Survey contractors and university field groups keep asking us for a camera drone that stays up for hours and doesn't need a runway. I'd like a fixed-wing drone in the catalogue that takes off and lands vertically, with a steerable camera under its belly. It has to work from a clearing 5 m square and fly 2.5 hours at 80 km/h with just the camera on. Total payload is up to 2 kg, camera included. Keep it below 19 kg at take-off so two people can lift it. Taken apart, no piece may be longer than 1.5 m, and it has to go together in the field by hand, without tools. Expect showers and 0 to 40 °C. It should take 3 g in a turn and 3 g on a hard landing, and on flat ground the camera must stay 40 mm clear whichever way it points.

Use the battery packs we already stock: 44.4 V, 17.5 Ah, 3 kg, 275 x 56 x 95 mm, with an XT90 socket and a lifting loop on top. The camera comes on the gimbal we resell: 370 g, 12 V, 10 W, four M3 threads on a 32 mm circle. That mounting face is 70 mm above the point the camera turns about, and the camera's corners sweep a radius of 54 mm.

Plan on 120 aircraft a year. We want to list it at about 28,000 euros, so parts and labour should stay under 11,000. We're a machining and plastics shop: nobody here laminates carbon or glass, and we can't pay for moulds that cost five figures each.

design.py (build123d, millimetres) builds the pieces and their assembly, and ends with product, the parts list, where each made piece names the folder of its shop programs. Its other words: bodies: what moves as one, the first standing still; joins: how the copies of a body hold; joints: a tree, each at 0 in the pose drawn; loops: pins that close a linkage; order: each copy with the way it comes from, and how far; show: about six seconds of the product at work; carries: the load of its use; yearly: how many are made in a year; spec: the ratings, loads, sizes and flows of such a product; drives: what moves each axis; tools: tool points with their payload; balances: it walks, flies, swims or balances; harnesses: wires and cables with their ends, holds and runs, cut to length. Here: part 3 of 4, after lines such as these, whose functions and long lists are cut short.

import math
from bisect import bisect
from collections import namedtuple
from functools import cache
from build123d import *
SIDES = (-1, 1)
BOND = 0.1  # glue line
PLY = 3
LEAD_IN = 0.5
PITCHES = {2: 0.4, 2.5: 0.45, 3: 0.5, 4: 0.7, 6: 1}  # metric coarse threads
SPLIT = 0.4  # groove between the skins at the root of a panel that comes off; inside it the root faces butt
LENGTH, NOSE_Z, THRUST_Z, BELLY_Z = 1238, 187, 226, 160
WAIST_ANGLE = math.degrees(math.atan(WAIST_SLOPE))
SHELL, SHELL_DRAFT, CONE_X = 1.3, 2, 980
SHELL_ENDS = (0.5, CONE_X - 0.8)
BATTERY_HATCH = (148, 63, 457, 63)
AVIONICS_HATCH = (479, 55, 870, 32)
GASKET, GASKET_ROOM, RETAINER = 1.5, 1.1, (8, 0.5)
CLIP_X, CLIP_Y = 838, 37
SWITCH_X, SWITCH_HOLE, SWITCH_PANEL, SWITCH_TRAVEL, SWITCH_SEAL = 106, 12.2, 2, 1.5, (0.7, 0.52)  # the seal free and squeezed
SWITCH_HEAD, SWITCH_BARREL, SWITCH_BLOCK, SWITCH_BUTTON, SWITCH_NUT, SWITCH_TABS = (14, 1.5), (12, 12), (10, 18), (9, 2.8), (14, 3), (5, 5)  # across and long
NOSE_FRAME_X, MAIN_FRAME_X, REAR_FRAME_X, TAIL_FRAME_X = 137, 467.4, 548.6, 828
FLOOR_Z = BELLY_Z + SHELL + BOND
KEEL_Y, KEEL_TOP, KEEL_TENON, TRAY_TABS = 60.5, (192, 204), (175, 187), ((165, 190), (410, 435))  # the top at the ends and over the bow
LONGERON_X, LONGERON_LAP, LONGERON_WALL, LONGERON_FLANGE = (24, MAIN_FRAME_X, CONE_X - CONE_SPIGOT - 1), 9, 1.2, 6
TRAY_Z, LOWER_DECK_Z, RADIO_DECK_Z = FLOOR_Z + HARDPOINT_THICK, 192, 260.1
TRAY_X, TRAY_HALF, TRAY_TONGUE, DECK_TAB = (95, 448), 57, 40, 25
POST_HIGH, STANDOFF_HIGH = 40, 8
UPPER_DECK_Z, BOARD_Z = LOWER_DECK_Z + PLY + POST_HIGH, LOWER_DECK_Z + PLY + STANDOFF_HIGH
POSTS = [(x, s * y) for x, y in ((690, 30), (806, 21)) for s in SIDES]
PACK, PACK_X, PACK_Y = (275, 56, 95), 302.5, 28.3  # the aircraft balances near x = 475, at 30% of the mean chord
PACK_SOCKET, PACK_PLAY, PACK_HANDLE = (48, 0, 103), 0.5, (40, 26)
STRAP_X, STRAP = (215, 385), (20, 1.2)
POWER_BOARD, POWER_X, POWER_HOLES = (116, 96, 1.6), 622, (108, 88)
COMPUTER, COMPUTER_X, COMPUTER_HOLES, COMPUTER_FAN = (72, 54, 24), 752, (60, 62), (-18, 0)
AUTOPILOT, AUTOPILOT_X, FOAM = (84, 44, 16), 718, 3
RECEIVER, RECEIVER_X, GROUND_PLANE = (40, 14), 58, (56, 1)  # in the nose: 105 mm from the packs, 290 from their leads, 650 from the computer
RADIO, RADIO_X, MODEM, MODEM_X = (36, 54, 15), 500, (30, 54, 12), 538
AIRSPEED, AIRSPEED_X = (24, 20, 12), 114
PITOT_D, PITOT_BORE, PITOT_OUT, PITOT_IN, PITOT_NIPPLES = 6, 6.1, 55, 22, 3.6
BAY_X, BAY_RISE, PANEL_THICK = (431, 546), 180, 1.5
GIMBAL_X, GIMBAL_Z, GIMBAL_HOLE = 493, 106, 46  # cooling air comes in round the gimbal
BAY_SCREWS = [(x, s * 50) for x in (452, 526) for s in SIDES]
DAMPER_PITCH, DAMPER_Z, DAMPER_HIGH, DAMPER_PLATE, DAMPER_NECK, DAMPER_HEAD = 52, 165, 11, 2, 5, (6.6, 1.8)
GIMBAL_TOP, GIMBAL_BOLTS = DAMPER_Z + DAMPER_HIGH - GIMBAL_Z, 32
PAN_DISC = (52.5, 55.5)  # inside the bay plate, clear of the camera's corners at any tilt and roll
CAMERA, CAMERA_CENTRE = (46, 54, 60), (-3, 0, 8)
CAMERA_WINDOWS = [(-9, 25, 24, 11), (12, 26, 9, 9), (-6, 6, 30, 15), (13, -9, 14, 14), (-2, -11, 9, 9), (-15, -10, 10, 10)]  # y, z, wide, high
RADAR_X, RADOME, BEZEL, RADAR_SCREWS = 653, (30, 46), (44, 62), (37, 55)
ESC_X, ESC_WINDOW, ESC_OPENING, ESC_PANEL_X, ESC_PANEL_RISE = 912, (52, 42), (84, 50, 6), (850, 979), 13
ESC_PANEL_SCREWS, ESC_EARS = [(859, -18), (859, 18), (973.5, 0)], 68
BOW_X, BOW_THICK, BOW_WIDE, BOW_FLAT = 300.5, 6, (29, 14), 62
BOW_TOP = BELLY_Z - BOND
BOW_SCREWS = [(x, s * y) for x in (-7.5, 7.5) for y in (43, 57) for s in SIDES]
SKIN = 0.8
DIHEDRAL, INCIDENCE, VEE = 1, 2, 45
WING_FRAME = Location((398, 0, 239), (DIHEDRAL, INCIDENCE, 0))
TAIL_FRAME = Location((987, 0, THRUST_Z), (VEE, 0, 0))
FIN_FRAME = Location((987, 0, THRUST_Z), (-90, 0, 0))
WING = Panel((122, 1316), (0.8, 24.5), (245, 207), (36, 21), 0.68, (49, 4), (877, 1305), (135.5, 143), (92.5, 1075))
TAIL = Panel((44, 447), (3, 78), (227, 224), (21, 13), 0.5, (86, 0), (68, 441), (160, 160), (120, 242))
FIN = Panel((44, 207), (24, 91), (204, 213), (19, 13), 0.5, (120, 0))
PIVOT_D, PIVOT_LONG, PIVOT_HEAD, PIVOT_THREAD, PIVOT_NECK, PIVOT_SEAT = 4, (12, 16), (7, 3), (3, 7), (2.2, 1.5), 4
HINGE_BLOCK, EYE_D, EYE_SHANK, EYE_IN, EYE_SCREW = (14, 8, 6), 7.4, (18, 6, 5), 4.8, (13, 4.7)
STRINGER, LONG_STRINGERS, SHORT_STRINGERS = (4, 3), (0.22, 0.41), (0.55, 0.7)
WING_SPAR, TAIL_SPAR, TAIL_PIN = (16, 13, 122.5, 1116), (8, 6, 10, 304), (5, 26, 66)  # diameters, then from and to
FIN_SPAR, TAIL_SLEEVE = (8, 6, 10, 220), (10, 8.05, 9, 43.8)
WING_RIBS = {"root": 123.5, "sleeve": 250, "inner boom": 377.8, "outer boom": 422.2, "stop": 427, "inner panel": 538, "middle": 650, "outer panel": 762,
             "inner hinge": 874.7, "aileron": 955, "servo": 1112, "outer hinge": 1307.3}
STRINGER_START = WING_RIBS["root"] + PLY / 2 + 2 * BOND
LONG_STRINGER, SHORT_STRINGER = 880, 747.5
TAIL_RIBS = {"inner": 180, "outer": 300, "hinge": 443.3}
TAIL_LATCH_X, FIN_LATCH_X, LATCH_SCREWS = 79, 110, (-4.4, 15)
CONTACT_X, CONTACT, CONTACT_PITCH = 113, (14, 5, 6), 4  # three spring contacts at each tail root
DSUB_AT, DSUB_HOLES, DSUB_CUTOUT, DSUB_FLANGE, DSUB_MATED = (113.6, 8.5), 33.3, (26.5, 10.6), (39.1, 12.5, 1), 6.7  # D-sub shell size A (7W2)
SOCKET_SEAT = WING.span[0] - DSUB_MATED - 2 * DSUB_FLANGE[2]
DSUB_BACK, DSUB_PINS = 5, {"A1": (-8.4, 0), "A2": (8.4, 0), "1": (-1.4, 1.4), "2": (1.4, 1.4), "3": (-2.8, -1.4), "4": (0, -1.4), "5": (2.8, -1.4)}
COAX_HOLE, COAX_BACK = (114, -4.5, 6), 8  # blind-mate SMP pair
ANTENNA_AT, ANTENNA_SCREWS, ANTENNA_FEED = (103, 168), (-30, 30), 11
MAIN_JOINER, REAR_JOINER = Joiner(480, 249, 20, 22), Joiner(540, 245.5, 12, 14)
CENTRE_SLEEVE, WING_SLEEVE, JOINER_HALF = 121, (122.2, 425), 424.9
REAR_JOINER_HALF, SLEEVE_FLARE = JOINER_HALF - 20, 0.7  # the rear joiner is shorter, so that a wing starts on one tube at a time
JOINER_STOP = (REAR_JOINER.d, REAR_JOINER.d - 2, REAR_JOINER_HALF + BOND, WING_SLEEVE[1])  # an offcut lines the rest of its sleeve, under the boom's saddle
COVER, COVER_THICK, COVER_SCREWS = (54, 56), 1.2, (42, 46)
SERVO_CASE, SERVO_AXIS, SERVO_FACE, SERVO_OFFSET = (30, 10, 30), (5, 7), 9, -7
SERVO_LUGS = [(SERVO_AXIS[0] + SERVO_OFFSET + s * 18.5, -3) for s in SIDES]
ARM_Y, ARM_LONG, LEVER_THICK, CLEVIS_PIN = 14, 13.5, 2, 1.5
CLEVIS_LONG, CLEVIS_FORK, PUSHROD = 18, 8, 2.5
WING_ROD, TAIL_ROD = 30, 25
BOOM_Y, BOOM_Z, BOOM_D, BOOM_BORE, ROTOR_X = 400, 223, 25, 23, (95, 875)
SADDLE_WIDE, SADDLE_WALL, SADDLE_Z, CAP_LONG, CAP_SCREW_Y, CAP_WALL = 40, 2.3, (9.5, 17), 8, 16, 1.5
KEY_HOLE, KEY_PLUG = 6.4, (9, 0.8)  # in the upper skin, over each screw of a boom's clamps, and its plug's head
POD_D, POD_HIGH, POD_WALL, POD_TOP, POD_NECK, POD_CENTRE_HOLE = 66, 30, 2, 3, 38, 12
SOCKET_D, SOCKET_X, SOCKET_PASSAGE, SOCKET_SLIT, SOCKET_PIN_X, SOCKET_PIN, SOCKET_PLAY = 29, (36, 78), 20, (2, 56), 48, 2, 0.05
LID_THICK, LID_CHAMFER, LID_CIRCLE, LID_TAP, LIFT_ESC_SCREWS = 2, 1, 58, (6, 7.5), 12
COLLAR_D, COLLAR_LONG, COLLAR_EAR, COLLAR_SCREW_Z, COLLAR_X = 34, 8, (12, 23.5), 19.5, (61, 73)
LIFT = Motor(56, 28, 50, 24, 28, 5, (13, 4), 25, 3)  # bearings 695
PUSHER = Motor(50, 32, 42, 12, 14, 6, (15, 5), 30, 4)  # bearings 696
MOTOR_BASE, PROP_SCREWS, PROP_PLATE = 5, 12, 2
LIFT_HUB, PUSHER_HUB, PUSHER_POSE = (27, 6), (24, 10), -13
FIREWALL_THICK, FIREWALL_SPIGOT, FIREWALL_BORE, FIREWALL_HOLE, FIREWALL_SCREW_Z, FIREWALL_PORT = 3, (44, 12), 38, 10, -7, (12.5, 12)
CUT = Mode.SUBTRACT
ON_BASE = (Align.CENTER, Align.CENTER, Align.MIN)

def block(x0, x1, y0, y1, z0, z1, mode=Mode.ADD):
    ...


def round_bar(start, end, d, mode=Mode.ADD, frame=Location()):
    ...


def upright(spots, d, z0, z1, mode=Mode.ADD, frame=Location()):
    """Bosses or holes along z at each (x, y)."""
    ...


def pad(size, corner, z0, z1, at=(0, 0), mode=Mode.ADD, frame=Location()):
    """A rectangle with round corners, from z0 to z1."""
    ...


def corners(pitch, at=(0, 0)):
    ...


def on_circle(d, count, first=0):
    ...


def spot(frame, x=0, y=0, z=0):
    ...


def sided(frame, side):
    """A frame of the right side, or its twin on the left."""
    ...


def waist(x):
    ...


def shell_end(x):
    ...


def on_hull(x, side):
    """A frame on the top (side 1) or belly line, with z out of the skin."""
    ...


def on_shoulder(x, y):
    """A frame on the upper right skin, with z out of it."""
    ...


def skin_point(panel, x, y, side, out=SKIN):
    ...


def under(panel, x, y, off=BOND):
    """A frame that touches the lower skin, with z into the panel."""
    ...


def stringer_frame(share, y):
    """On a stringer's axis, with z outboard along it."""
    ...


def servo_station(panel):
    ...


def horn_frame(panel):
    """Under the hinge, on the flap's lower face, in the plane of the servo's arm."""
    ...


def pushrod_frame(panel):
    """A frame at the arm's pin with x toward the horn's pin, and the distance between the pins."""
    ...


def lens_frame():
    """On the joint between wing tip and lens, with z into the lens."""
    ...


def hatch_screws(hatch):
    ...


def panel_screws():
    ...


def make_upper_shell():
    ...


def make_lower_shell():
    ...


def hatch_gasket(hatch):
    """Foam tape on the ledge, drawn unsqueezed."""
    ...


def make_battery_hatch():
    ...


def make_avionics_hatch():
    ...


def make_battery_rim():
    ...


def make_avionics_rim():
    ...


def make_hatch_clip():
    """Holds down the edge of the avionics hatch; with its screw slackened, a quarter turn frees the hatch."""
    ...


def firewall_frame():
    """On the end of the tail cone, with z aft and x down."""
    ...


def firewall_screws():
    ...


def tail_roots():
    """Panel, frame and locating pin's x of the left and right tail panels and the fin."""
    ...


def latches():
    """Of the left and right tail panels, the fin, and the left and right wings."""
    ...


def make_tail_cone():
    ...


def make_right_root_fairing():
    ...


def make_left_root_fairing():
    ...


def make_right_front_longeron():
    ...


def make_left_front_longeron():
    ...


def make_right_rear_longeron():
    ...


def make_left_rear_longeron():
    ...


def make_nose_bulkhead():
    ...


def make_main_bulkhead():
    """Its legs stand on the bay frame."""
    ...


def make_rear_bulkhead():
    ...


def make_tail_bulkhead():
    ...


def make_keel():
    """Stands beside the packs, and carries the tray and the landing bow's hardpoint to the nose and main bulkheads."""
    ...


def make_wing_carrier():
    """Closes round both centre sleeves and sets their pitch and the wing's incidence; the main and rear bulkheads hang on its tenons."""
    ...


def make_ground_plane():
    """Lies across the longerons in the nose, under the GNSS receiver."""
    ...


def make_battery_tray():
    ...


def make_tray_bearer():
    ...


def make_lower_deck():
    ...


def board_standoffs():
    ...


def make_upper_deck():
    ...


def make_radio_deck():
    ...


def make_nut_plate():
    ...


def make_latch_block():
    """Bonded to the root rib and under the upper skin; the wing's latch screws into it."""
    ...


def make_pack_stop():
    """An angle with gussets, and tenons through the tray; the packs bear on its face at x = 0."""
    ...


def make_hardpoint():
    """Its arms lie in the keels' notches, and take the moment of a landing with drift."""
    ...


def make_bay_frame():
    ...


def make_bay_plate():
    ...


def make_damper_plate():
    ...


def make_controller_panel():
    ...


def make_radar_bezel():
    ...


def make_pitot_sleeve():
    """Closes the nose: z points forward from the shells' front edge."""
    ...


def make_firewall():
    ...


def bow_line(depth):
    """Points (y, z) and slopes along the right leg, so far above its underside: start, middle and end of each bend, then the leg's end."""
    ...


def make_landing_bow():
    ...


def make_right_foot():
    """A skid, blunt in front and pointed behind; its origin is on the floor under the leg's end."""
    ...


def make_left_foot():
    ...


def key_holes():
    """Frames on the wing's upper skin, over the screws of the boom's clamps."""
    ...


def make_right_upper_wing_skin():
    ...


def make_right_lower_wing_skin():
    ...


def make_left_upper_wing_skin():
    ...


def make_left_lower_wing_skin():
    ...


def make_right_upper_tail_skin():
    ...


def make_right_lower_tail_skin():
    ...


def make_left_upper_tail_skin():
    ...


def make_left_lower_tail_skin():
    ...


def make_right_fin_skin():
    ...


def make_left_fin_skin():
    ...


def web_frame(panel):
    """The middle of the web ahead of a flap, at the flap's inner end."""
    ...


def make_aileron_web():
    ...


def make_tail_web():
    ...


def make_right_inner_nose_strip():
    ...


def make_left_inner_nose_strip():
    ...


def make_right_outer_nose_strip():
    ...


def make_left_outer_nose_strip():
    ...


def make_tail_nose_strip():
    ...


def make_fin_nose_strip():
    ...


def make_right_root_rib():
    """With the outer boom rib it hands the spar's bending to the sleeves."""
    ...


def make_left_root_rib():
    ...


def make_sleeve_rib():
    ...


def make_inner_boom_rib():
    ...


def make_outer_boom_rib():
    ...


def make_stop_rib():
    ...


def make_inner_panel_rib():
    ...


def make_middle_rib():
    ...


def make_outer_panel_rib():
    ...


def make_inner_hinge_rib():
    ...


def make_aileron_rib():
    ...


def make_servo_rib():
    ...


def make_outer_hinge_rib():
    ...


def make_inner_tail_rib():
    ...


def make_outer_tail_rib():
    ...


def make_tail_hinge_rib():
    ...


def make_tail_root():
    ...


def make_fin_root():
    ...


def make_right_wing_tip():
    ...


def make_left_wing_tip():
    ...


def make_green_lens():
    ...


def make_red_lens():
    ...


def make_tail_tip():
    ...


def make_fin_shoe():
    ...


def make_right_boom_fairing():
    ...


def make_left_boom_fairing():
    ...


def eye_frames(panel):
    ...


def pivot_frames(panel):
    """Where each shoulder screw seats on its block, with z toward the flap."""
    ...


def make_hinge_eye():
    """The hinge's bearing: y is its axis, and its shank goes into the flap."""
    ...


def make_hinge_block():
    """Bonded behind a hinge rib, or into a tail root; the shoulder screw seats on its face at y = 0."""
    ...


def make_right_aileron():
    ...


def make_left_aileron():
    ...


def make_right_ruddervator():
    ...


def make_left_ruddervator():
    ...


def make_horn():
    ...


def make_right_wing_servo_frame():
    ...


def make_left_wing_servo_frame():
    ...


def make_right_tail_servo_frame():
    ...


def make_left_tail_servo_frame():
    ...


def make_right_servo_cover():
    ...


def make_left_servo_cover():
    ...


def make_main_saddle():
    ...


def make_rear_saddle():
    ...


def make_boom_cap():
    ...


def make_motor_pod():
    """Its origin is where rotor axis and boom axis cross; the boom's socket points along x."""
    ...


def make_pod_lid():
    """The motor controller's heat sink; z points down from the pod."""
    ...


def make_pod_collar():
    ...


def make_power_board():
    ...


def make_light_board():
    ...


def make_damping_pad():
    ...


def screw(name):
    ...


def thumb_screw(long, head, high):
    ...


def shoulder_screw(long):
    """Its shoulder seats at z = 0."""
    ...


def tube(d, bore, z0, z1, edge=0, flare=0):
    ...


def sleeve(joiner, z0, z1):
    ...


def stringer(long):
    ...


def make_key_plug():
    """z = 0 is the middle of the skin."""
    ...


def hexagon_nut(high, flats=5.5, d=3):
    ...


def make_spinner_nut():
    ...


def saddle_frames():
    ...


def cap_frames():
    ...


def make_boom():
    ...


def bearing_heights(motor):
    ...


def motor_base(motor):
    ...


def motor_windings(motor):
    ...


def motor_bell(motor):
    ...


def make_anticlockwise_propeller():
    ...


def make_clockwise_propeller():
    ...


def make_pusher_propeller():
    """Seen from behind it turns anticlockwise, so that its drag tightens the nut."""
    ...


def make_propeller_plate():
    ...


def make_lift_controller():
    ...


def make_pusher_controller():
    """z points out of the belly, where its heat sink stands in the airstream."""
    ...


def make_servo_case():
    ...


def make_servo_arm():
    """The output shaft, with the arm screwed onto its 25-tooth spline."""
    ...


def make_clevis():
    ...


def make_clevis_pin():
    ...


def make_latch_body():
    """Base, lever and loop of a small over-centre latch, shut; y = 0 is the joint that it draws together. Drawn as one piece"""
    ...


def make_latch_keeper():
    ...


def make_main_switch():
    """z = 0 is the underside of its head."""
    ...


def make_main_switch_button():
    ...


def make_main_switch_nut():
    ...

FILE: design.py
def d_sub(male):
    """D-sub 7W2; z = 0 is the front of its flange."""
    with BuildPart() as plug:
        pad(DSUB_FLANGE, 1, -DSUB_FLANGE[2], 0)
        pad((26, 10), 2, -DSUB_BACK, 0)
        pad((26, 9.4) if male else (24.6, 8), 2.4, 0, 5.9)
        if male:
            pad((24.9, 8.3), 2.4, 0.2, 6, mode=CUT)
        for pin, (x, y) in DSUB_PINS.items():
            d = 3.6 if pin.startswith("A") else 1
            upright([(x, -y if male else y)], d if male else d + 0.1, 0.2, 5.9, Mode.ADD if male else CUT)
        upright(on_circle(DSUB_HOLES, 2), 3.05, -DSUB_FLANGE[2], 0, CUT)
    return plug.part


def coax_contact(male):
    """Blind-mate SMP; z = 0 is the face of the wall that it goes through."""
    with BuildPart() as contact:
        upright([(0, 0)], COAX_HOLE[2] - 2 * BOND, -PLY, 0)
        upright([(0, 0)], 8, -PLY - 1, -PLY)
        upright([(0, 0)], 3, -COAX_BACK, 3 if male else 0)
        if not male:
            with Locations((0, 0, 0)):
                CounterSinkHole(1.65, 2.4, 3, 90)
    return contact.part


def root_contact(sprung):
    with BuildPart() as contact:
        pad((CONTACT[0], CONTACT[2]), 0.4, -CONTACT[1], 0)
        if sprung:
            upright([(k * CONTACT_PITCH, 0) for k in (-1, 0, 1)], 1.5, 0, SPLIT)
    return contact.part


def make_blade_antenna():
    """z points into the wing; the blade sweeps down and aft."""
    with BuildPart() as antenna:
        with BuildSketch():
            SlotOverall(78, 14)
        extrude(amount=-3)
        fillet(antenna.edges().group_by(Axis.Z)[0], 1.5)
        for x, z, chord, thick in ((-3, -2.5, 42, 8), (0, -9, 30, 6), (7, -29, 14, 3.5)):
            with BuildSketch(Plane((x, 0, z))):
                Ellipse(chord / 2, thick / 2)
        loft()
        upright([(ANTENNA_FEED, 0)], 6, 0, 7)
        upright([(x, 0) for x in ANTENNA_SCREWS], 2.9, -3, 0, CUT)
    return antenna.part


# ---------------------------------------------------------------- bought: gimbal, about the crossing of its axes

def make_gimbal_base():
    with BuildPart() as base:
        upright([(0, 0)], 42, PAN_DISC[1] + 0.2, GIMBAL_TOP)  # pan motor and controller
        upright(on_circle(GIMBAL_BOLTS, 4, 45), 3, GIMBAL_TOP - 6, GIMBAL_TOP, CUT)
        upright([(0, 0)], 12.1, 51, 62, CUT)
        sockets("Gimbal base")
    return base.part


def make_gimbal_pan_arm():
    with BuildPart() as arm:
        with BuildSketch(Plane.XZ) as side:
            Polygon((9, 48), (41.5, 48), (41.5, 0), (45, 0), (45, 51.3), (17.5, 51.3), (17.5, PAN_DISC[0] + 1), (3, PAN_DISC[0] + 1), align=None)
            fillet(side.vertices().sort_by_distance((45, 51.3))[0], 21)
            fillet(side.vertices().sort_by_distance((41.5, 48))[0], 17.6)
        extrude(amount=9, both=True)
        upright([(0, 0)], 40, *PAN_DISC)
        upright([(0, 0)], 12, PAN_DISC[1], 61.9)
        round_bar((35, 0, 0), (45, 0, 0), 26)  # roll motor
        round_bar((35, 0, 0), (42, 0, 0), 8.1, CUT)
    return arm.part


def make_gimbal_yoke():
    with BuildPart() as yoke:
        with Locations((0, -33.2, 7), (0, 33.2, 7)):
            Box(33, 12, 48)  # tilt motor and its counter-bearing
        fillet(yoke.edges().filter_by(Axis.Y), 13)
        fillet([e for e in yoke.edges() if abs(e.center().Y) > 39], 7)
        with BuildSketch() as plan:
            RectangleRounded(64, 70, 14)
            RectangleRounded(58, 60, 6, mode=CUT)
            Rectangle(80, 80, align=(Align.MAX, Align.CENTER), mode=CUT)
        extrude(amount=7, both=True)
        round_bar((30, 0, 0), (34.8, 0, 0), 26)
        round_bar((34, 0, 0), (41.9, 0, 0), 8)
        round_bar((0, -34, 0), (0, 34, 0), 8.1, CUT)
    return yoke.part


def camera_windows(grow):
    with BuildSketch(Plane.YZ.offset(CAMERA_CENTRE[0] - CAMERA[0] / 2)) as windows:
        for y, z, wide, high in CAMERA_WINDOWS:
            with Locations((y, z)):
                Circle(high / 2 + grow) if wide == high else RectangleRounded(wide + 2 * grow, high + 2 * grow, 4 + grow)
    return windows.sketch


def camera_front(z0, z1, mode=Mode.ADD):
    pad((CAMERA[1] - 6, CAMERA[2] - 6), 4, z0, z1, mode=mode, frame=Plane.YZ.offset(CAMERA_CENTRE[0] - CAMERA[0] / 2).location * Pos(0, CAMERA_CENTRE[2], 0))


def make_camera_body():
    with BuildPart() as camera:
        with Locations(CAMERA_CENTRE):
            Box(*CAMERA)
        fillet(camera.edges().filter_by_position(Axis.X, -10, 30), 6)
        round_bar((0, -33.9, 0), (0, 33.9, 0), 8)
        camera_front(0, 4, CUT)
    return camera.part


def make_camera_face():
    with BuildPart() as face:
        camera_front(0, 2)
        extrude(camera_windows(1.2), -1)
        extrude(camera_windows(0), 2, both=True, mode=CUT)
    return face.part


def make_camera_optics():
    with BuildPart() as glass:
        camera_front(2, 4)
        extrude(camera_windows(0), 2)
    return glass.part


def make_gimbal_damper():
    neck, tip = DAMPER_NECK / 2, DAMPER_PLATE + DAMPER_HEAD[1]
    stem = [(4, 0), (neck, 0), (neck, DAMPER_PLATE), (DAMPER_HEAD[0] / 2, DAMPER_PLATE), (neck - LEAD_IN, tip), (0, tip)]
    with BuildPart() as damper:
        with BuildSketch(Plane.XZ):
            with BuildLine():
                Polyline(*[(r, -z) for r, z in stem], *[(r, DAMPER_HIGH + z) for r, z in reversed(stem)])
                ThreePointArc((4, DAMPER_HIGH), (6, DAMPER_HIGH / 2), (4, 0))
            make_face()
        revolve(axis=Axis.Z)
    return damper.part


# ---------------------------------------------------------------- bought: packs and avionics

GROUND_SEAT = Location((RECEIVER_X, 0, waist(RECEIVER_X) + LONGERON_LAP + BOND), (0, -WAIST_ANGLE, 0))
UNITS = {"Autopilot": Pos(AUTOPILOT_X, 0, UPPER_DECK_Z + PLY + FOAM), "Computer": Pos(COMPUTER_X, 0, BOARD_Z), "Receiver": GROUND_SEAT * Pos(0, 0, GROUND_PLANE[1]),
         "Radio": Pos(RADIO_X, 0, RADIO_DECK_Z + PLY), "Modem": Pos(MODEM_X, 0, RADIO_DECK_Z + PLY), "Airspeed sensor": Pos(AIRSPEED_X, 0, TRAY_Z + PLY),
         "Gimbal base": Pos(GIMBAL_X, 0, GIMBAL_Z), "Radar": on_hull(RADAR_X, -1)}
AHEAD, AFT, LEFT, RIGHT, UP, DOWN = (-1, 0, 0), (1, 0, 0), (0, -1, 0), (0, 1, 0), (0, 0, 1), (0, 0, -1)
# JST GH sockets: pins, middle of the mouth, and the way out, in each unit's frame
PORTS = {"Autopilot": {"power": (6, (-42, -13, 4.5), AHEAD), "pulses": (10, (-42, 8, 4.5), AHEAD), "radio": (4, (-42, 0, 11.5), AHEAD), "airspeed": (4, (-42, -14, 11.5), AHEAD),
                       "radar": (4, (-42, 14, 11.5), AHEAD), "computer": (4, (-8, -22, 8), LEFT), "backup": (4, (-32, -22, 8), LEFT)},
         "Computer": {"power": (7, (-36, -14, 7), AHEAD), "gimbal": (8, (-36, 10, 7), AHEAD), "autopilot": (4, (-36, -16, 15), AHEAD), "modem": (4, (-36, 14, 15), AHEAD)},
         "Receiver": {"can": (4, (20, 0, 5), AFT)}, "Radio": {"serial": (4, (8, 0, 15), UP)}, "Modem": {"usb": (4, (15, 14, 6), AFT)},
         "Airspeed sensor": {"bus": (4, (0, -10, 6), LEFT), "receiver": (4, (4, 0, 12), UP)},
         "Gimbal base": {"link": (8, (0, 0, GIMBAL_TOP), UP)}, "Radar": {"serial": (4, (22, 0, -10), AFT)}}


def sockets(unit):
    for pins, at, out in PORTS[unit].values():
        pad((1.25 * pins + 1.7, 4.6), 0.1, -3.2, 0, mode=CUT, frame=Plane(at, AFT if out[1] else RIGHT, out).location)


def cased_unit(unit, size):
    with BuildPart() as case:
        pad(size, 2.5, 0, size[2])
        chamfer(case.edges().group_by(Axis.Z)[-1], 0.8)
        sockets(unit)
    return case.part


def make_computer():
    with BuildPart() as computer:
        add(cased_unit("Computer", COMPUTER))
        pad([pitch + 8 for pitch in COMPUTER_HOLES], 3, 0, 2)
        with Locations((0, 0, COMPUTER[2])):
            with GridLocations(0, 4.5, 1, 11):
                Box(COMPUTER[0], 3, 10, mode=CUT)  # heat sink
        pad((30, 30), 3, COMPUTER[2] - 6, COMPUTER[2], COMPUTER_FAN)
        with BuildSketch(Plane((*COMPUTER_FAN, COMPUTER[2]))):
            with PolarLocations(10, 6):
                Circle(4)
        extrude(amount=-4, mode=CUT)  # the fan's grille
        upright(corners(COMPUTER_HOLES), 3.4, 0, 2, CUT)
    return computer.part


def make_receiver():
    with BuildPart() as puck:
        Cylinder(RECEIVER[0] / 2, RECEIVER[1], align=ON_BASE)
        fillet(puck.edges().group_by(Axis.Z)[-1], 4)
        sockets("Receiver")
    return puck.part


def make_radar():
    with BuildPart() as radar:
        pad(BEZEL, 4, -16, -SHELL - BOND)
        upright(corners(RADAR_SCREWS), 2.5, -8, 0, CUT)
        sockets("Radar")
    return radar.part


def make_radome():
    with BuildPart() as radome:
        pad(RADOME, 3, -SHELL - BOND, PANEL_THICK)
    return radome.part


def make_battery_pack():
    """Sixty 18650 cells, 12S5P, in a sleeve; the XT90 on top looks aft, under the hatch. It is the female half: its live sleeves lie deep in their insulator."""
    (x, _, z), (wide, high) = PACK_SOCKET, PACK_HANDLE
    mouth = Plane.YZ.offset(x).location * Pos(0, z, 0)
    with BuildPart() as pack:
        Box(*PACK, align=ON_BASE)
        fillet(pack.edges(), 8)
        pad((24, 26), 2, PACK[2] - 1, z + 7, (x - 12, 0))
        block(x - 10.2, x, -10.7, 10.7, z - 5.2, z + 5.2, CUT)
        pad((18.6, 7.8), 2, -11, -0.5, frame=mouth)
        upright(on_circle(11, 2), 4.5, -10, 0, CUT, mouth)
        with BuildSketch(Plane.YZ):
            with Locations((0, PACK[2])):
                RectangleRounded(wide, 2 * high, 12)
                RectangleRounded(wide - 2 * STRAP[1], 2 * (high - STRAP[1]), 12 - STRAP[1], mode=CUT)
        extrude(amount=STRAP[0] / 2, both=True)  # lifting loop: its webbing runs round the cells, under the sleeve
    return pack.part


def make_pack_strap():
    high = PLY + PACK[2]
    with BuildPart() as strap:
        with BuildSketch(Plane.YZ):
            for grow, mode in ((STRAP[1], Mode.ADD), (0, CUT)):
                with BuildSketch(mode=Mode.PRIVATE) as loop:
                    with Locations((0, high / 2)):
                        Rectangle(2 * (TRAY_HALF + grow), high + 2 * grow)
                    fillet(loop.vertices().group_by(Axis.Y)[-1], 8 + grow)
                add(loop.sketch, mode=mode)
        extrude(amount=STRAP[0] / 2, both=True)
    return strap.part


def make_pitot_tube():
    total, static = on_circle(PITOT_NIPPLES, 2)
    with BuildPart() as pitot:
        upright([(0, 0)], PITOT_D, 6 - PITOT_IN, PITOT_OUT)
        fillet(pitot.edges().group_by(Axis.Z)[-1], 1.9)
        upright([total, static], 2, -PITOT_IN, 0)
        upright([(0, 0)], 2, PITOT_OUT - 12, PITOT_OUT, CUT)
        round_bar((0, 0, PITOT_OUT - 11), (total[0] + 0.3, 0, PITOT_OUT - 11), 0.8, CUT)
        upright([total], 1.2, -PITOT_IN, PITOT_OUT - 10, CUT)
        upright([static], 1.2, -PITOT_IN, PITOT_OUT - 24, CUT)
        round_bar((static[0], -PITOT_D, PITOT_OUT - 25), (static[0], PITOT_D, PITOT_OUT - 25), 0.8, CUT)  # static ports
    return pitot.part


# ---------------------------------------------------------------- places

def both(*frames, turn=Location()):
    """The frames on the left, then on the right; turn sets an unmirrored piece the right way round on the left."""
    return [sided(frame, -1) * turn for frame in frames] + list(frames)


def at_each(frames, spots, z=0, turn=Location()):
    return [frame * Pos(x, y, z) * turn for frame in frames for x, y in spots]


def rib_places(name):
    if name == "outer boom":  # it stands square to the sleeves
        return both(Location(spot(WING_FRAME, 0, WING_RIBS[name]), (0, INCIDENCE, 0)))
    return both(WING_FRAME * Pos(0, WING_RIBS[name], 0)) if name in WING_RIBS else both(TAIL_FRAME * Pos(0, TAIL_RIBS[name], 0))

def antenna_blocks():
    seat = under(WING, *ANTENNA_AT)
    inside = lambda x: (seat.inverse() * Pos(skin_point(WING, ANTENNA_AT[0] + x, ANTENNA_AT[1], -1, 0))).position.Z
    return [WING_FRAME * seat * Pos(x, 0, max(inside(x - 5), inside(x + 5)) + BOND / 2) for x in ANTENNA_SCREWS]


HERE, OVER, OUTBOARD, INBOARD = [Location()], Rot(180, 0, 0), Rot(-90, 0, 0), Rot(90, 0, 0)
FLAPPED = ((WING, WING_FRAME), (TAIL, TAIL_FRAME))
WINGS, TAILS, ROOT_RIBS = both(WING_FRAME), both(TAIL_FRAME), rib_places("root")
STATIONS = both(*[frame * servo_station(panel) for panel, frame in FLAPPED])  # left wing, left tail, right wing, right tail
SERVOS = both(*[frame * servo_station(panel) * Pos(SERVO_AXIS[0], SERVO_FACE, SERVO_AXIS[1]) * OUTBOARD for panel, frame in FLAPPED])
HORNS = both(*[frame * horn_frame(panel) for panel, frame in FLAPPED])
LINKS = [(frame * pushrod_frame(panel)[0], pushrod_frame(panel)[1]) for panel, frame in FLAPPED]
CLEVISES = both(*[end for frame, long in LINKS for end in (frame, frame * Pos(long, 0, 0) * Rot(0, 180, 0))])
RODS = [both(frame * Pos((long + rod) / 2, 0, 0) * Rot(0, 90, 0)) for (frame, long), rod in zip(LINKS, (WING_ROD, TAIL_ROD))]
PIVOTS = both(*[frame * pivot for panel, frame in FLAPPED for pivot in pivot_frames(panel)])  # of each flap the inner, then the outer
EYES = both(*[frame * eye for panel, frame in FLAPPED for eye in eye_frames(panel)])
KEY_PLUGS, SWITCH = both(*[WING_FRAME * hole for hole in key_holes()]), on_hull(SWITCH_X, 1) * Pos(0, 0, SWITCH_SEAL[1])
TAIL_SLEEVES = [frame * Pos(panel.spar[0], 0, 0) * OUTBOARD for panel, frame, _ in tail_roots()]
PODS = [Pos(x, side * BOOM_Y, BOOM_Z) * Rot(0, 0, turn) for side in SIDES for x, turn in zip(ROTOR_X, (0, 180))]  # left front, left rear, right front, right rear
MOTORS = [Pos(pod.position) * Pos(0, 0, POD_HIGH / 2) * Rot(0, 0, 90) for pod in PODS]
LIDS = [pod * Pos(0, 0, -POD_HIGH / 2) * OVER for pod in PODS]
COLLARS = [pod * Pos(x, 0, 0) for pod in PODS for x in COLLAR_X]
PUSHER_SEAT = firewall_frame() * Pos(0, 0, FIREWALL_THICK)
NOSE = shell_end(SHELL_ENDS[0] - BOND).location * OVER
ESC_SEAT, GIMBAL = on_hull(ESC_X, -1), UNITS["Gimbal base"]
PACKS = [Pos(PACK_X, side * PACK_Y, TRAY_Z + PLY) for side in SIDES]
ROOT_SOCKETS = both(WING_FRAME * Pos(DSUB_AT[0], SOCKET_SEAT + DSUB_FLANGE[2], DSUB_AT[1]) * OUTBOARD)
ROOT_PLUGS = both(WING_FRAME * Pos(DSUB_AT[0], WING.span[0] - DSUB_FLANGE[2], DSUB_AT[1]) * INBOARD)
COAX_JACKS = both(WING_FRAME * Pos(COAX_HOLE[0], WING.span[0] - SPLIT, COAX_HOLE[1]) * OUTBOARD)
COAX_PLUGS = both(WING_FRAME * Pos(COAX_HOLE[0], WING.span[0], COAX_HOLE[1]) * INBOARD)
CONE_CONTACTS = both(TAIL_FRAME * Pos(CONTACT_X, TAIL.span[0] - SPLIT, 0) * OUTBOARD)
TAIL_CONTACTS = both(TAIL_FRAME * Pos(CONTACT_X, TAIL.span[0], 0) * INBOARD)
ANTENNAS, LIGHTS = both(WING_FRAME * under(WING, *ANTENNA_AT)), both(WING_FRAME * lens_frame() * Pos(0, 0, BOND / 2))
CLIPS, LATCHES = both(on_shoulder(CLIP_X, CLIP_Y) * Pos(0, 0, BOND)), latches()
HATCH_SEATS = hatch_screws(BATTERY_HATCH) + hatch_screws(AVIONICS_HATCH)
FEET = both(Pos(BOW_X, bow_line(BOW_THICK / 2)[-1][0], 0))
SCREWS = {
    "Bow screw": ("ISO7380 M4x12", at_each([Pos(BOW_X, 0, 0)], BOW_SCREWS, BOW_TOP - BOW_THICK, OVER)),
    "Bay screw": ("ISO7380 M3x6", at_each(HERE, BAY_SCREWS, BELLY_Z - BOND - PANEL_THICK, OVER)),
    "Gimbal screw": ("ISO7380 M3x6", at_each([GIMBAL], on_circle(GIMBAL_BOLTS, 4, 45), GIMBAL_TOP + DAMPER_PLATE)),
    "Radar screw": ("ISO7380 M2.5x8", at_each([UNITS["Radar"]], corners(RADAR_SCREWS), BOND + PANEL_THICK)),
    "Panel screw": ("ISO7380 M2.5x6", at_each(panel_screws()[:2], [(0, 0)], PANEL_THICK)),
    "Cone screw": ("TAPPING 2.2x8", at_each(panel_screws()[2:], [(0, 0)], PANEL_THICK)),
    "Controller screw": ("TAPPING 2.2x6.5", at_each([ESC_SEAT], on_circle(ESC_EARS, 2), -6.5, OVER)),
    "Board screw": ("ISO7380 M3x6", at_each(HERE, board_standoffs()[:4], BOARD_Z + POWER_BOARD[2]) + at_each(HERE, board_standoffs()[4:], BOARD_Z + 2)),
    "Standoff screw": ("ISO7380 M3x6", at_each(HERE, board_standoffs(), LOWER_DECK_Z, OVER)),
    "Post screw": ("ISO7380 M3x8", at_each(HERE, POSTS, LOWER_DECK_Z, OVER) + at_each(HERE, POSTS, UPPER_DECK_Z + PLY)),
    "Socket screw": ("TAPPING 2.2x6.5", at_each(ROOT_SOCKETS, on_circle(DSUB_HOLES, 2))),
    "Plug screw": ("ISO7380 M2.5x5", at_each(ROOT_PLUGS, on_circle(DSUB_HOLES, 2))),
    "Eye screw": ("ISO10642 M2.5x6", at_each(EYES, [(EYE_SCREW[0], 0)], EYE_SCREW[1] - BOND / 2)),
    "Cap screw": ("ISO4762 M3x14", at_each(both(*cap_frames()), [(0, -CAP_SCREW_Y), (0, CAP_SCREW_Y)], SADDLE_Z[1])),
    "Boom pin screw": ("ISO4762 M3x6", at_each(both(*cap_frames()), [(0, 0)], SADDLE_Z[1])),
    "Motor screw": ("ISO4762 M3x8", at_each(PODS, on_circle(LIFT.bolts, 4, 45), POD_HIGH / 2 - POD_TOP, OVER)),
    "Collar screw": ("ISO4762 M3x12", [collar * Pos(0, -COLLAR_EAR[0] / 2, COLLAR_SCREW_Z) * INBOARD for collar in COLLARS]),
    "Pod pin screw": ("ISO4762 M2x3", [pod * Pos(SOCKET_PIN_X, 0, 0) * turn * Pos(0, 0, SOCKET_D / 2) for pod in PODS for turn in (INBOARD, OUTBOARD)]),
    "Lid screw": ("ISO7380 M2.5x6", at_each(LIDS, on_circle(LID_CIRCLE, 4, 45), LID_THICK)),
    "Heat sink screw": ("ISO7380 M2.5x6", at_each(LIDS, on_circle(LIFT_ESC_SCREWS, 2), LID_THICK)),
    "Propeller screw": ("ISO4762 M3x12", at_each(MOTORS, on_circle(PROP_SCREWS, 2), LIFT.high + LIFT_HUB[1] + PROP_PLATE)),
    "Pusher screw": ("ISO4762 M4x8", at_each([firewall_frame()], on_circle(PUSHER.bolts, 4, 45), 0, OVER)),
    "Firewall screw": ("ISO10642 M3x6", firewall_screws()),
    "Servo screw": ("TAPPING 2.2x6.5", both(*at_each(STATIONS[2:], SERVO_LUGS, SERVO_AXIS[1] - 0.75, OVER))),
    "Cover screw": ("TAPPING 2.2x6.5", at_each(STATIONS, corners(COVER_SCREWS), -COVER_THICK, OVER)),
    "Antenna screw": ("ISO7380 M2.5x8", at_each(ANTENNAS, [(x, 0) for x in ANTENNA_SCREWS], -3, OVER)),
    "Latch screw": ("TAPPING 2.2x6.5", at_each(LATCHES, [(0, y) for y in LATCH_SCREWS], 1)),
    "Clip screw": ("TAPPING 2.2x8", at_each(CLIPS, [(0, 0)], 1.8)),
}


def placed(frames, piece):
    return [frame * piece for frame in frames]


def stringer_places(shares, long):
    middle = STRINGER_START + long / 2
    return both(*[WING_FRAME * stringer_frame(share, middle) * Pos(0, 0, -long / 2) for share in shares])


def screws(name):
    return placed(SCREWS[name][1], screw(SCREWS[name][0]))


if __name__ == "__main__":
    assembly = Compound(children=[
        Location() * make_lower_shell(),  # Lower shell-1
        Location() * make_upper_shell(),  # Upper shell-1
        Location() * make_tail_cone(),  # Tail cone-1
        Location() * make_battery_hatch(),  # Battery hatch-1
        Location() * make_avionics_hatch(),  # Avionics hatch-1
        Location() * make_battery_rim(),  # Battery rim-1
        Location() * make_avionics_rim(),  # Avionics rim-1
        *placed(at_each(HATCH_SEATS, [(0, 0)], BOND), thumb_screw(10, 12, 3)),  # Hatch screw
        *placed(at_each(HATCH_SEATS, [(0, 0)], -3), tube(5, 4, -6, 0)),  # Hatch insert
        *placed(at_each(HATCH_SEATS, [(0, 0)], BOND - SHELL - GASKET_ROOM), tube(RETAINER[0], 4, 0, RETAINER[1])),  # Screw retainer
        Location() * hatch_gasket(BATTERY_HATCH),  # Battery gasket-1
        Location() * hatch_gasket(AVIONICS_HATCH),  # Avionics gasket-1
        SWITCH * make_main_switch(),  # Main switch-1
        SWITCH * make_main_switch_button(),  # Main switch button-1
        SWITCH * make_main_switch_nut(),  # Main switch nut-1
        SWITCH * tube(SWITCH_HEAD[0], SWITCH_BARREL[0], -SWITCH_SEAL[0], 0),  # Switch seal-1
        *placed(CLIPS, make_hatch_clip()),  # Hatch clip
        WINGS[0] * make_left_root_fairing(),  # Left root fairing-1
        WINGS[1] * make_right_root_fairing(),  # Right root fairing-1
        Plane.YZ.offset(NOSE_FRAME_X - PLY / 2).location * make_nose_bulkhead(),  # Nose bulkhead-1
        Plane.YZ.offset(MAIN_FRAME_X - PLY / 2).location * make_main_bulkhead(),  # Main bulkhead-1
        Plane.YZ.offset(REAR_FRAME_X - PLY / 2).location * make_rear_bulkhead(),  # Rear bulkhead-1
        Plane.YZ.offset(TAIL_FRAME_X - PLY / 2).location * make_tail_bulkhead(),  # Tail bulkhead-1
        Location() * make_left_front_longeron(),  # Left front longeron-1
        Location() * make_right_front_longeron(),  # Right front longeron-1
        Location() * make_left_rear_longeron(),  # Left rear longeron-1
        Location() * make_right_rear_longeron(),  # Right rear longeron-1
        *placed(both(Pos(0, KEEL_Y, 0)), make_keel()),  # Keel
        *placed(both(Pos(0, KEEL_Y, 0)), make_wing_carrier()),  # Wing carrier
        GROUND_SEAT * make_ground_plane(),  # Ground plane-1
        Pos(0, 0, TRAY_Z) * make_battery_tray(),  # Battery tray-1
        Pos(0, 0, FLOOR_Z + PLY) * make_tray_bearer(),  # Tray bearer-1
        *placed([Pos(PACK_X, 0, TRAY_Z + PLY) * Rot(0, 0, turn) * Pos(PACK[0] / 2 + PACK_PLAY, 0, 0) for turn in (180, 0)], make_pack_stop()),  # Pack stop
        *placed(PACKS, make_battery_pack()),  # Battery pack
        *placed([Pos(x, 0, TRAY_Z) for x in STRAP_X], make_pack_strap()),  # Pack strap
        Pos(0, 0, LOWER_DECK_Z) * make_lower_deck(),  # Lower deck-1
        Pos(0, 0, UPPER_DECK_Z) * make_upper_deck(),  # Upper deck-1
        Pos(0, 0, RADIO_DECK_Z) * make_radio_deck(),  # Radio deck-1
        *placed(at_each(HERE, POSTS, LOWER_DECK_Z + PLY), hexagon_nut(POST_HIGH)),  # Deck post
        *placed(at_each(HERE, board_standoffs(), LOWER_DECK_Z + PLY), hexagon_nut(STANDOFF_HIGH)),  # Standoff
        Pos(POWER_X, 0, BOARD_Z) * make_power_board(),  # Power board-1
        UNITS["Computer"] * make_computer(),  # Computer-1
        UNITS["Autopilot"] * Pos(0, 0, -FOAM) * make_damping_pad(),  # Damping pad-1
        UNITS["Autopilot"] * cased_unit("Autopilot", AUTOPILOT),  # Autopilot-1
        UNITS["Receiver"] * make_receiver(),  # Receiver-1
        UNITS["Radio"] * cased_unit("Radio", RADIO),  # Radio-1
        UNITS["Modem"] * cased_unit("Modem", MODEM),  # Modem-1
        UNITS["Airspeed sensor"] * cased_unit("Airspeed sensor", AIRSPEED),  # Airspeed sensor-1
        NOSE * make_pitot_sleeve(),  # Pitot sleeve-1
        NOSE * make_pitot_tube(),  # Pitot tube-1
        UNITS["Radar"] * make_radar(),  # Radar-1
        UNITS["Radar"] * make_radome(),  # Radome-1
        UNITS["Radar"] * Pos(0, 0, BOND) * make_radar_bezel(),  # Radar bezel-1
        Location() * make_controller_panel(),  # Controller panel-1
        ESC_SEAT * make_pusher_controller(),  # Pusher controller-1
        *placed(both(*antenna_blocks()) + at_each(panel_screws()[:2], [(0, 0)], -SHELL - BOND, OVER), make_nut_plate()),  # Nut plate
        Pos(0, 0, FLOOR_Z) * make_bay_frame(),  # Bay frame-1
        Location() * make_bay_plate(),  # Bay plate-1
        *placed(at_each(HERE, corners((DAMPER_PITCH, DAMPER_PITCH), (GIMBAL_X, 0)), DAMPER_Z), make_gimbal_damper()),  # Gimbal damper
        GIMBAL * Pos(0, 0, GIMBAL_TOP) * make_damper_plate(),  # Damper plate-1
        GIMBAL * make_gimbal_base(),  # Gimbal base-1
        GIMBAL * make_gimbal_pan_arm(),  # Gimbal pan arm-1
        GIMBAL * make_gimbal_yoke(),  # Gimbal yoke-1
        GIMBAL * make_camera_body(),  # Camera body-1
        GIMBAL * make_camera_face(),  # Camera face-1
        GIMBAL * make_camera_optics(),  # Camera optics-1
        Pos(BOW_X, 0, FLOOR_Z) * make_hardpoint(),  # Hardpoint-1
        Pos(BOW_X, 0, 0) * make_landing_bow(),  # Landing bow-1
        FEET[0] * make_left_foot(),  # Left foot-1
        FEET[1] * make_right_foot(),  # Right foot-1
        Pos(MAIN_JOINER.x, 0, MAIN_JOINER.z) * OUTBOARD * sleeve(MAIN_JOINER, -CENTRE_SLEEVE, CENTRE_SLEEVE),  # Main centre sleeve-1
        Pos(REAR_JOINER.x, 0, REAR_JOINER.z) * OUTBOARD * sleeve(REAR_JOINER, -CENTRE_SLEEVE, CENTRE_SLEEVE),  # Rear centre sleeve-1
        Pos(MAIN_JOINER.x, 0, MAIN_JOINER.z) * OUTBOARD * tube(MAIN_JOINER.d, MAIN_JOINER.d - 3, -JOINER_HALF, JOINER_HALF, 1),  # Main joiner-1
        Pos(REAR_JOINER.x, 0, REAR_JOINER.z) * OUTBOARD * tube(REAR_JOINER.d, REAR_JOINER.d - 2, -REAR_JOINER_HALF, REAR_JOINER_HALF, 0.7),  # Rear joiner-1
        *placed(both(Pos(REAR_JOINER.x, 0, REAR_JOINER.z) * OUTBOARD), tube(*JOINER_STOP)),  # Joiner stop
        *placed(both(Pos(MAIN_JOINER.x, 0, MAIN_JOINER.z) * OUTBOARD), sleeve(MAIN_JOINER, *WING_SLEEVE)),  # Main wing sleeve
        *placed(both(Pos(REAR_JOINER.x, 0, REAR_JOINER.z) * OUTBOARD), sleeve(REAR_JOINER, *WING_SLEEVE)),  # Rear wing sleeve
        *placed(at_each(LATCHES[3:], [(0, 0)], -SKIN - 3.5 * BOND), make_latch_block()),  # Latch block
        *placed(ROOT_SOCKETS, d_sub(male=False)),  # Root socket
        *placed(ROOT_PLUGS, d_sub(male=True)),  # Root plug
        *placed(COAX_JACKS, coax_contact(male=False)),  # Coax jack
        *placed(COAX_PLUGS, coax_contact(male=True)),  # Coax plug
        WINGS[0] * make_left_upper_wing_skin(),  # Left upper wing skin-1
        WINGS[0] * make_left_lower_wing_skin(),  # Left lower wing skin-1
        WINGS[1] * make_right_upper_wing_skin(),  # Right upper wing skin-1
        WINGS[1] * make_right_lower_wing_skin(),  # Right lower wing skin-1
        *placed(both(WING_FRAME * Pos(WING.spar[0], 0, WING.spar[1]) * OUTBOARD), tube(*WING_SPAR)),  # Wing spar
        ROOT_RIBS[0] * make_left_root_rib(),  # Left root rib-1
        ROOT_RIBS[1] * make_right_root_rib(),  # Right root rib-1
        *placed(rib_places("sleeve"), make_sleeve_rib()),  # Sleeve rib
        *placed(rib_places("inner boom"), make_inner_boom_rib()),  # Inner boom rib
        *placed(rib_places("outer boom"), make_outer_boom_rib()),  # Outer boom rib
        *placed(rib_places("stop"), make_stop_rib()),  # Stop rib
        *placed(rib_places("inner panel"), make_inner_panel_rib()),  # Inner panel rib
        *placed(rib_places("middle"), make_middle_rib()),  # Middle rib
        *placed(rib_places("outer panel"), make_outer_panel_rib()),  # Outer panel rib
        *placed(rib_places("inner hinge"), make_inner_hinge_rib()),  # Inner hinge rib
        *placed(rib_places("aileron"), make_aileron_rib()),  # Aileron rib
        *placed(rib_places("servo"), make_servo_rib()),  # Servo rib
        *placed(rib_places("outer hinge"), make_outer_hinge_rib()),  # Outer hinge rib
        *placed(both(WING_FRAME * web_frame(WING), turn=Rot(0, 0, 180)), make_aileron_web()),  # Aileron web
        *placed(stringer_places(LONG_STRINGERS, LONG_STRINGER), stringer(LONG_STRINGER)),  # Long stringer
        *placed(stringer_places(SHORT_STRINGERS, SHORT_STRINGER), stringer(SHORT_STRINGER)),  # Short stringer
        WINGS[0] * make_left_inner_nose_strip(),  # Left inner nose strip-1
        WINGS[0] * make_left_outer_nose_strip(),  # Left outer nose strip-1
        WINGS[1] * make_right_inner_nose_strip(),  # Right inner nose strip-1
        WINGS[1] * make_right_outer_nose_strip(),  # Right outer nose strip-1
        *placed(KEY_PLUGS, make_key_plug()),  # Key plug
        WINGS[0] * make_left_aileron(),  # Left aileron-1
        WINGS[1] * make_right_aileron(),  # Right aileron-1
        WINGS[0] * make_left_wing_tip(),  # Left wing tip-1
        WINGS[1] * make_right_wing_tip(),  # Right wing tip-1
        WINGS[0] * make_red_lens(),  # Red lens-1
        WINGS[1] * make_green_lens(),  # Green lens-1
        *placed(LIGHTS, make_light_board()),  # Light board
        *placed(ANTENNAS, make_blade_antenna()),  # Blade antenna
        Location() * make_left_boom_fairing(),  # Left boom fairing-1
        Location() * make_right_boom_fairing(),  # Right boom fairing-1
        *placed(both(saddle_frames()[0]), make_main_saddle()),  # Main saddle
        *placed(both(saddle_frames()[1]), make_rear_saddle()),  # Rear saddle
        *placed(both(*cap_frames()), make_boom_cap()),  # Boom cap
        *placed(both(Pos(0, BOOM_Y, BOOM_Z)), make_boom()),  # Boom
        *placed(PODS, make_motor_pod()),  # Motor pod
        *placed(COLLARS, make_pod_collar()),  # Pod collar
        *placed(LIDS, make_pod_lid()),  # Pod lid
        *placed([lid * OVER for lid in LIDS], make_lift_controller()),  # Lift controller
        *placed(MOTORS, motor_base(LIFT)),  # Lift motor base
        *placed(MOTORS, motor_windings(LIFT)),  # Lift motor stator
        *placed(MOTORS, motor_bell(LIFT)),  # Lift motor bell
        *placed([motor * Pos(0, 0, z) for motor in MOTORS for z in bearing_heights(LIFT)], tube(LIFT.bearing[0], LIFT.shaft + 0.04, 0, LIFT.bearing[1])),  # Lift motor bearing
        *placed(at_each(MOTORS[::3], [(0, 0)], LIFT.high + LIFT_HUB[1] / 2), make_anticlockwise_propeller()),  # Anticlockwise propeller
        *placed(at_each(MOTORS[1:3], [(0, 0)], LIFT.high + LIFT_HUB[1] / 2), make_clockwise_propeller()),  # Clockwise propeller
        *placed(at_each(MOTORS, [(0, 0)], LIFT.high + LIFT_HUB[1]), make_propeller_plate()),  # Propeller plate
        firewall_frame() * make_firewall(),  # Firewall-1
        PUSHER_SEAT * motor_base(PUSHER),  # Pusher motor base-1
        PUSHER_SEAT * motor_windings(PUSHER),  # Pusher motor stator-1
        PUSHER_SEAT * motor_bell(PUSHER),  # Pusher motor bell-1
        *placed([PUSHER_SEAT * Pos(0, 0, z) for z in bearing_heights(PUSHER)], tube(PUSHER.bearing[0], PUSHER.shaft + 0.04, 0, PUSHER.bearing[1])),  # Pusher motor bearing
        PUSHER_SEAT * Pos(0, 0, PUSHER.high + PUSHER_HUB[1] / 2) * Rot(0, 0, PUSHER_POSE) * OVER * make_pusher_propeller(),  # Pusher propeller-1
        PUSHER_SEAT * Pos(0, 0, PUSHER.high + PUSHER_HUB[1]) * tube(12, 6.4, 0, 1.6),  # Pusher washer-1
        PUSHER_SEAT * Pos(0, 0, PUSHER.high + PUSHER_HUB[1] + 1.6) * make_spinner_nut(),  # Spinner nut-1
        TAILS[0] * make_left_upper_tail_skin(),  # Left upper tail skin-1
        TAILS[0] * make_left_lower_tail_skin(),  # Left lower tail skin-1
        TAILS[1] * make_right_upper_tail_skin(),  # Right upper tail skin-1
        TAILS[1] * make_right_lower_tail_skin(),  # Right lower tail skin-1
        *placed(both(TAIL_FRAME, turn=OVER), make_tail_root()),  # Tail root
        *placed(both(TAIL_FRAME, turn=OVER), make_tail_tip()),  # Tail tip
        *placed(both(TAIL_FRAME * Pos(TAIL.spar[0], 0, 0) * OUTBOARD), tube(*TAIL_SPAR, 0.4)),  # Tail spar
        *placed([frame * Pos(x, 0, 0) * OUTBOARD for _, frame, x in tail_roots()], tube(TAIL_PIN[0], 0, *TAIL_PIN[1:], 0.5)),  # Locating pin
        *placed(TAIL_SLEEVES, tube(*TAIL_SLEEVE, flare=LEAD_IN)),  # Tail sleeve
        *placed(both(TAIL_FRAME, turn=OVER), make_tail_nose_strip()),  # Tail nose strip
        *placed(rib_places("inner"), make_inner_tail_rib()),  # Inner tail rib
        *placed(rib_places("outer"), make_outer_tail_rib()),  # Outer tail rib
        *placed(rib_places("hinge"), make_tail_hinge_rib()),  # Tail hinge rib
        *placed(both(TAIL_FRAME * web_frame(TAIL), turn=Rot(0, 0, 180)), make_tail_web()),  # Tail web
        TAILS[0] * make_left_ruddervator(),  # Left ruddervator-1
        TAILS[1] * make_right_ruddervator(),  # Right ruddervator-1
        *placed(CONE_CONTACTS, root_contact(sprung=True)),  # Cone contact
        *placed(TAIL_CONTACTS, root_contact(sprung=False)),  # Tail contact
        FIN_FRAME * make_left_fin_skin(),  # Left fin skin-1
        FIN_FRAME * make_right_fin_skin(),  # Right fin skin-1
        FIN_FRAME * make_fin_root(),  # Fin root-1
        FIN_FRAME * make_fin_shoe(),  # Fin shoe-1
        FIN_FRAME * make_fin_nose_strip(),  # Fin nose strip-1
        FIN_FRAME * Pos(FIN.spar[0], 0, 0) * OUTBOARD * tube(*FIN_SPAR, 0.4),  # Fin spar-1
        *placed(LATCHES, make_latch_body()),  # Latch body
        *placed(LATCHES, make_latch_keeper()),  # Latch keeper
        STATIONS[0] * make_left_wing_servo_frame(),  # Left wing servo frame-1
        STATIONS[1] * make_left_tail_servo_frame(),  # Left tail servo frame-1
        STATIONS[2] * make_right_wing_servo_frame(),  # Right wing servo frame-1
        STATIONS[3] * make_right_tail_servo_frame(),  # Right tail servo frame-1
        *placed(STATIONS[:2], make_left_servo_cover()),  # Left servo cover
        *placed(STATIONS[2:], make_right_servo_cover()),  # Right servo cover
        *placed(SERVOS, make_servo_case()),  # Servo case
        *placed(both(*[servo * Rot(0, 0, 90) for servo in SERVOS[2:]]), make_servo_arm()),  # Servo arm
        *placed(HORNS, make_horn()),  # Horn
        *placed(CLEVISES, make_clevis()),  # Clevis
        *placed([clevis * Pos(0, -2.5, 0) * OUTBOARD for clevis in CLEVISES], make_clevis_pin()),  # Clevis pin
        *placed([clevis * Pos(CLEVIS_LONG, 0, 0) * Rot(0, 90, 90) for clevis in CLEVISES], hexagon_nut(1.25, 5, PUSHROD)),  # Rod nut
        *placed(RODS[0], tube(PUSHROD, 0, -WING_ROD, 0)),  # Aileron rod
        *placed(RODS[1], tube(PUSHROD, 0, -TAIL_ROD, 0)),  # Ruddervator rod
        *placed([pivot * INBOARD for pivot in PIVOTS], make_hinge_block()),  # Hinge block
        *placed(PIVOTS[::2], shoulder_screw(PIVOT_LONG[0])),  # Inner pivot
        *placed(PIVOTS[1::2], shoulder_screw(PIVOT_LONG[1])),  # Outer pivot
        *placed(EYES, make_hinge_eye()),  # Hinge eye
        *screws("Eye screw"),  # Eye screw
        *screws("Bow screw"),  # Bow screw
        *screws("Bay screw"),  # Bay screw
        *screws("Gimbal screw"),  # Gimbal screw
        *screws("Radar screw"),  # Radar screw
        *screws("Panel screw"),  # Panel screw
        *screws("Cone screw"),  # Cone screw
        *screws("Controller screw"),  # Controller screw
        *screws("Board screw"),  # Board screw
        *screws("Standoff screw"),  # Standoff screw
        *screws("Post screw"),  # Post screw
        *screws("Socket screw"),  # Socket screw
        *screws("Plug screw"),  # Plug screw
        *screws("Cap screw"),  # Cap screw
        *screws("Boom pin screw"),  # Boom pin screw
        *screws("Motor screw"),  # Motor screw
        *screws("Collar screw"),  # Collar screw
        *screws("Pod pin screw"),  # Pod pin screw
        *screws("Lid screw"),  # Lid screw
        *screws("Heat sink screw"),  # Heat sink screw
        *screws("Propeller screw"),  # Propeller screw
        *screws("Pusher screw"),  # Pusher screw
        *screws("Firewall screw"),  # Firewall screw
        *screws("Servo screw"),  # Servo screw
        *screws("Cover screw"),  # Cover screw
        *screws("Antenna screw"),  # Antenna screw
        *screws("Latch screw"),  # Latch screw
        *screws("Clip screw"),  # Clip screw
    ])


# ---------------------------------------------------------------- pieces

GREY, DARK_GREY, CARBON = "#b4b6b9 paint", "#77797c paint", "#26282c plastic"
LAMINATE = "PC-ABS"


def made(material, finish, *names):
    return {name: {"folder": name.lower().replace(" ", "_"), "material": material, "finish": finish} for name in names}


def handed(*names):
    return [f"{hand} {name}" for name in names for hand in ("Left", "Right")]


def bought(what, material, finish, grams, threads=()):
    return {"bought": what, "material": material, "finish": finish, "grams": grams, **({"threads": list(threads)} if threads else {})}


def thread(d, start, end, male=False, pitch=None):
    return {"male": male, "d": d, "pitch": pitch or PITCHES[d], "from": list(start), "to": list(end)}


def tapped(d, spots, z0, z1):
    return [thread(d, (x, y, z0), (x, y, z1)) for x, y in spots]


def carbon(d, bore, start, end, note=""):
    what = f"carbon tube {d} x {bore:g}" if bore else f"carbon rod {d}"
    return bought(f"{what}, {end - start:.0f} long{note}", "carbon fibre", CARBON, round(1.55e-3 * math.pi / 4 * (d * d - bore * bore) * (end - start), 1))


LIFT_MOTOR = "brushless outrunner motor 56 x 28, 170 KV, 12S, 1.2 kW, 24 slots, 28 poles"
PUSHER_MOTOR = "brushless outrunner motor 50 x 32, 230 KV, 12S, 1.5 kW, shaft M6"
SERVO = "digital wing servo 10 mm, metal gears 300:1, 1 N m, 60 degrees in 0.12 s, 7.4 V, 2 A stalled, with arm and socket"
GIMBAL_UNIT = "camera gimbal, a brushless motor on each of three axes, zoom, wide and thermal sensors, 12 V 10 W"
RADAR, LATCH = "radar altimeter 24 GHz, 5 V 1.5 W", "miniature over-centre toggle latch with sprung bail and keeper, stainless"
MAIN_SWITCH = "panel push button 12 mm, latching, flush, 2 A"
BATTERY = "lithium-ion battery pack 12S5P, 44.4 V 17.5 Ah, with protection board (cuts a charge over 18 A), thermistor, 60 A fuse, female anti-spark XT90 and lifting loop"
OUTBOARD_RIBS = [f"{name.capitalize()} rib" for name in WING_RIBS if name != "root"]
PIECES = {
    **made(LAMINATE, GREY, "Lower shell", "Upper shell", "Battery hatch", "Avionics hatch",
           *handed("upper wing skin", "lower wing skin", "upper tail skin", "lower tail skin", "fin skin")),
    **made("PA12", GREY, "Tail cone", "Tail tip", "Hatch clip", *handed("root fairing", "boom fairing", "wing tip", "aileron", "ruddervator", "foot")),
    **made("PA12", DARK_GREY, "Bay plate", "Controller panel", "Radar bezel", "Fin shoe", *handed("servo cover")),
    **made("PA12", "light grey plastic", "Battery rim", "Avionics rim", "Pack stop", "Tail root", "Fin root", *handed("wing servo frame", "tail servo frame"),
           "Latch block", "Tail nose strip", "Fin nose strip", *handed("front longeron", "rear longeron", "inner nose strip", "outer nose strip")),
    **made("resin", "#ff5560 plastic", "Red lens"),
    **made("resin", "#62e060 plastic", "Green lens"),
    **made("plywood", "plywood", "Nose bulkhead", "Main bulkhead", "Rear bulkhead", "Tail bulkhead", "Battery tray", "Tray bearer", "Lower deck", "Upper deck", "Radio deck",
           "Aileron web", "Tail web", "Inner tail rib", "Outer tail rib", "Tail hinge rib", "Keel", *[name for name in OUTBOARD_RIBS if name != "Outer boom rib"]),

    **made("aluminium 6061-T6", "aluminium", "Hardpoint", "Bay frame", "Damper plate", "Nut plate", "Hinge block", "Ground plane", "Pitot sleeve"),
    **made("aluminium 6061-T6", "light grey anodised", "Main saddle", "Rear saddle", "Boom cap", "Wing carrier", "Outer boom rib", *handed("root rib")),  # these touch carbon
    **made("acetal (POM)", "white plastic", "Hinge eye"),
    **made("aluminium 6061-T6", "dark grey anodised", "Motor pod", "Pod collar"),
    **made("aluminium 6061-T6", "black anodised", "Pod lid", "Firewall"),
    **made("aluminium 7075-T6", DARK_GREY, "Landing bow"),
    **made("phenolic laminate", "black plastic", "Horn"),
    **made("foam", "dark grey foam", "Damping pad"),
    **made("FR4", "green plastic", "Power board", "Light board"),
    **{name: {"bought": standard} for name, (standard, _) in SCREWS.items()},
    **{name: {"bought": SCREWS[name][0], "finish": "zinc steel"} for name in ("Bow screw", "Bay screw", "Panel screw", "Radar screw", "Antenna screw", "Collar screw", "Eye screw")},
    "Hatch insert": {"bought": "INSERT M4x6"},
    "Pusher washer": {"bought": "ISO7089 M6"},
    "Spinner nut": {"bought": "DIN1587 M6"},
    "Clevis pin": bought(f"slotted spring pin ISO 8752 {CLEVIS_PIN} x 5, stainless", "stainless steel", "stainless steel", 0.05),
    **{f"{name} pivot": bought(f"shoulder screw {PIVOT_D} x {long}, M3, stainless", "stainless steel", "stainless steel", grams, [thread(3, (0, 0, -PIVOT_NECK[1]), (0, 0, -PIVOT_THREAD[1]), True)])
       for name, long, grams in zip(("Inner", "Outer"), PIVOT_LONG, (2.3, 2.7))},
    "Rod nut": {"bought": f"ISO4035 M{PUSHROD}"},
    "Aileron rod": {"bought": f"ROD M{PUSHROD}x{WING_ROD}"},
    "Ruddervator rod": {"bought": f"ROD M{PUSHROD}x{TAIL_ROD}"},
    "Hatch screw": bought("knurled thumb screw M4 x 10, head 12 x 3, with locking patch", "stainless steel", "stainless steel", 3.5, [thread(4, (0, 0, 0), (0, 0, -10), True)]),
    "Screw retainer": bought("retaining washer for a captive M4 screw, 8 x 0.5", "PA6", "white plastic", 0.03, tapped(4, [(0, 0)], 0, RETAINER[1])),
    **{f"{name} gasket": bought(f"closed-cell foam tape {GASKET} thick, self-adhesive, {long} long", "foam", "dark grey foam", 1) for name, long in (("Battery", 850), ("Avionics", 950))},
    "Key plug": bought(f"blanking grommet for a hole of {KEY_HOLE}", "rubber EPDM", "grey rubber", 0.15),
    "Main switch": bought(MAIN_SWITCH, "stainless steel 304", "stainless steel", 5, [thread(SWITCH_BARREL[0], (0, 0, 0), (0, 0, -SWITCH_BARREL[1]), True, 0.75)]),
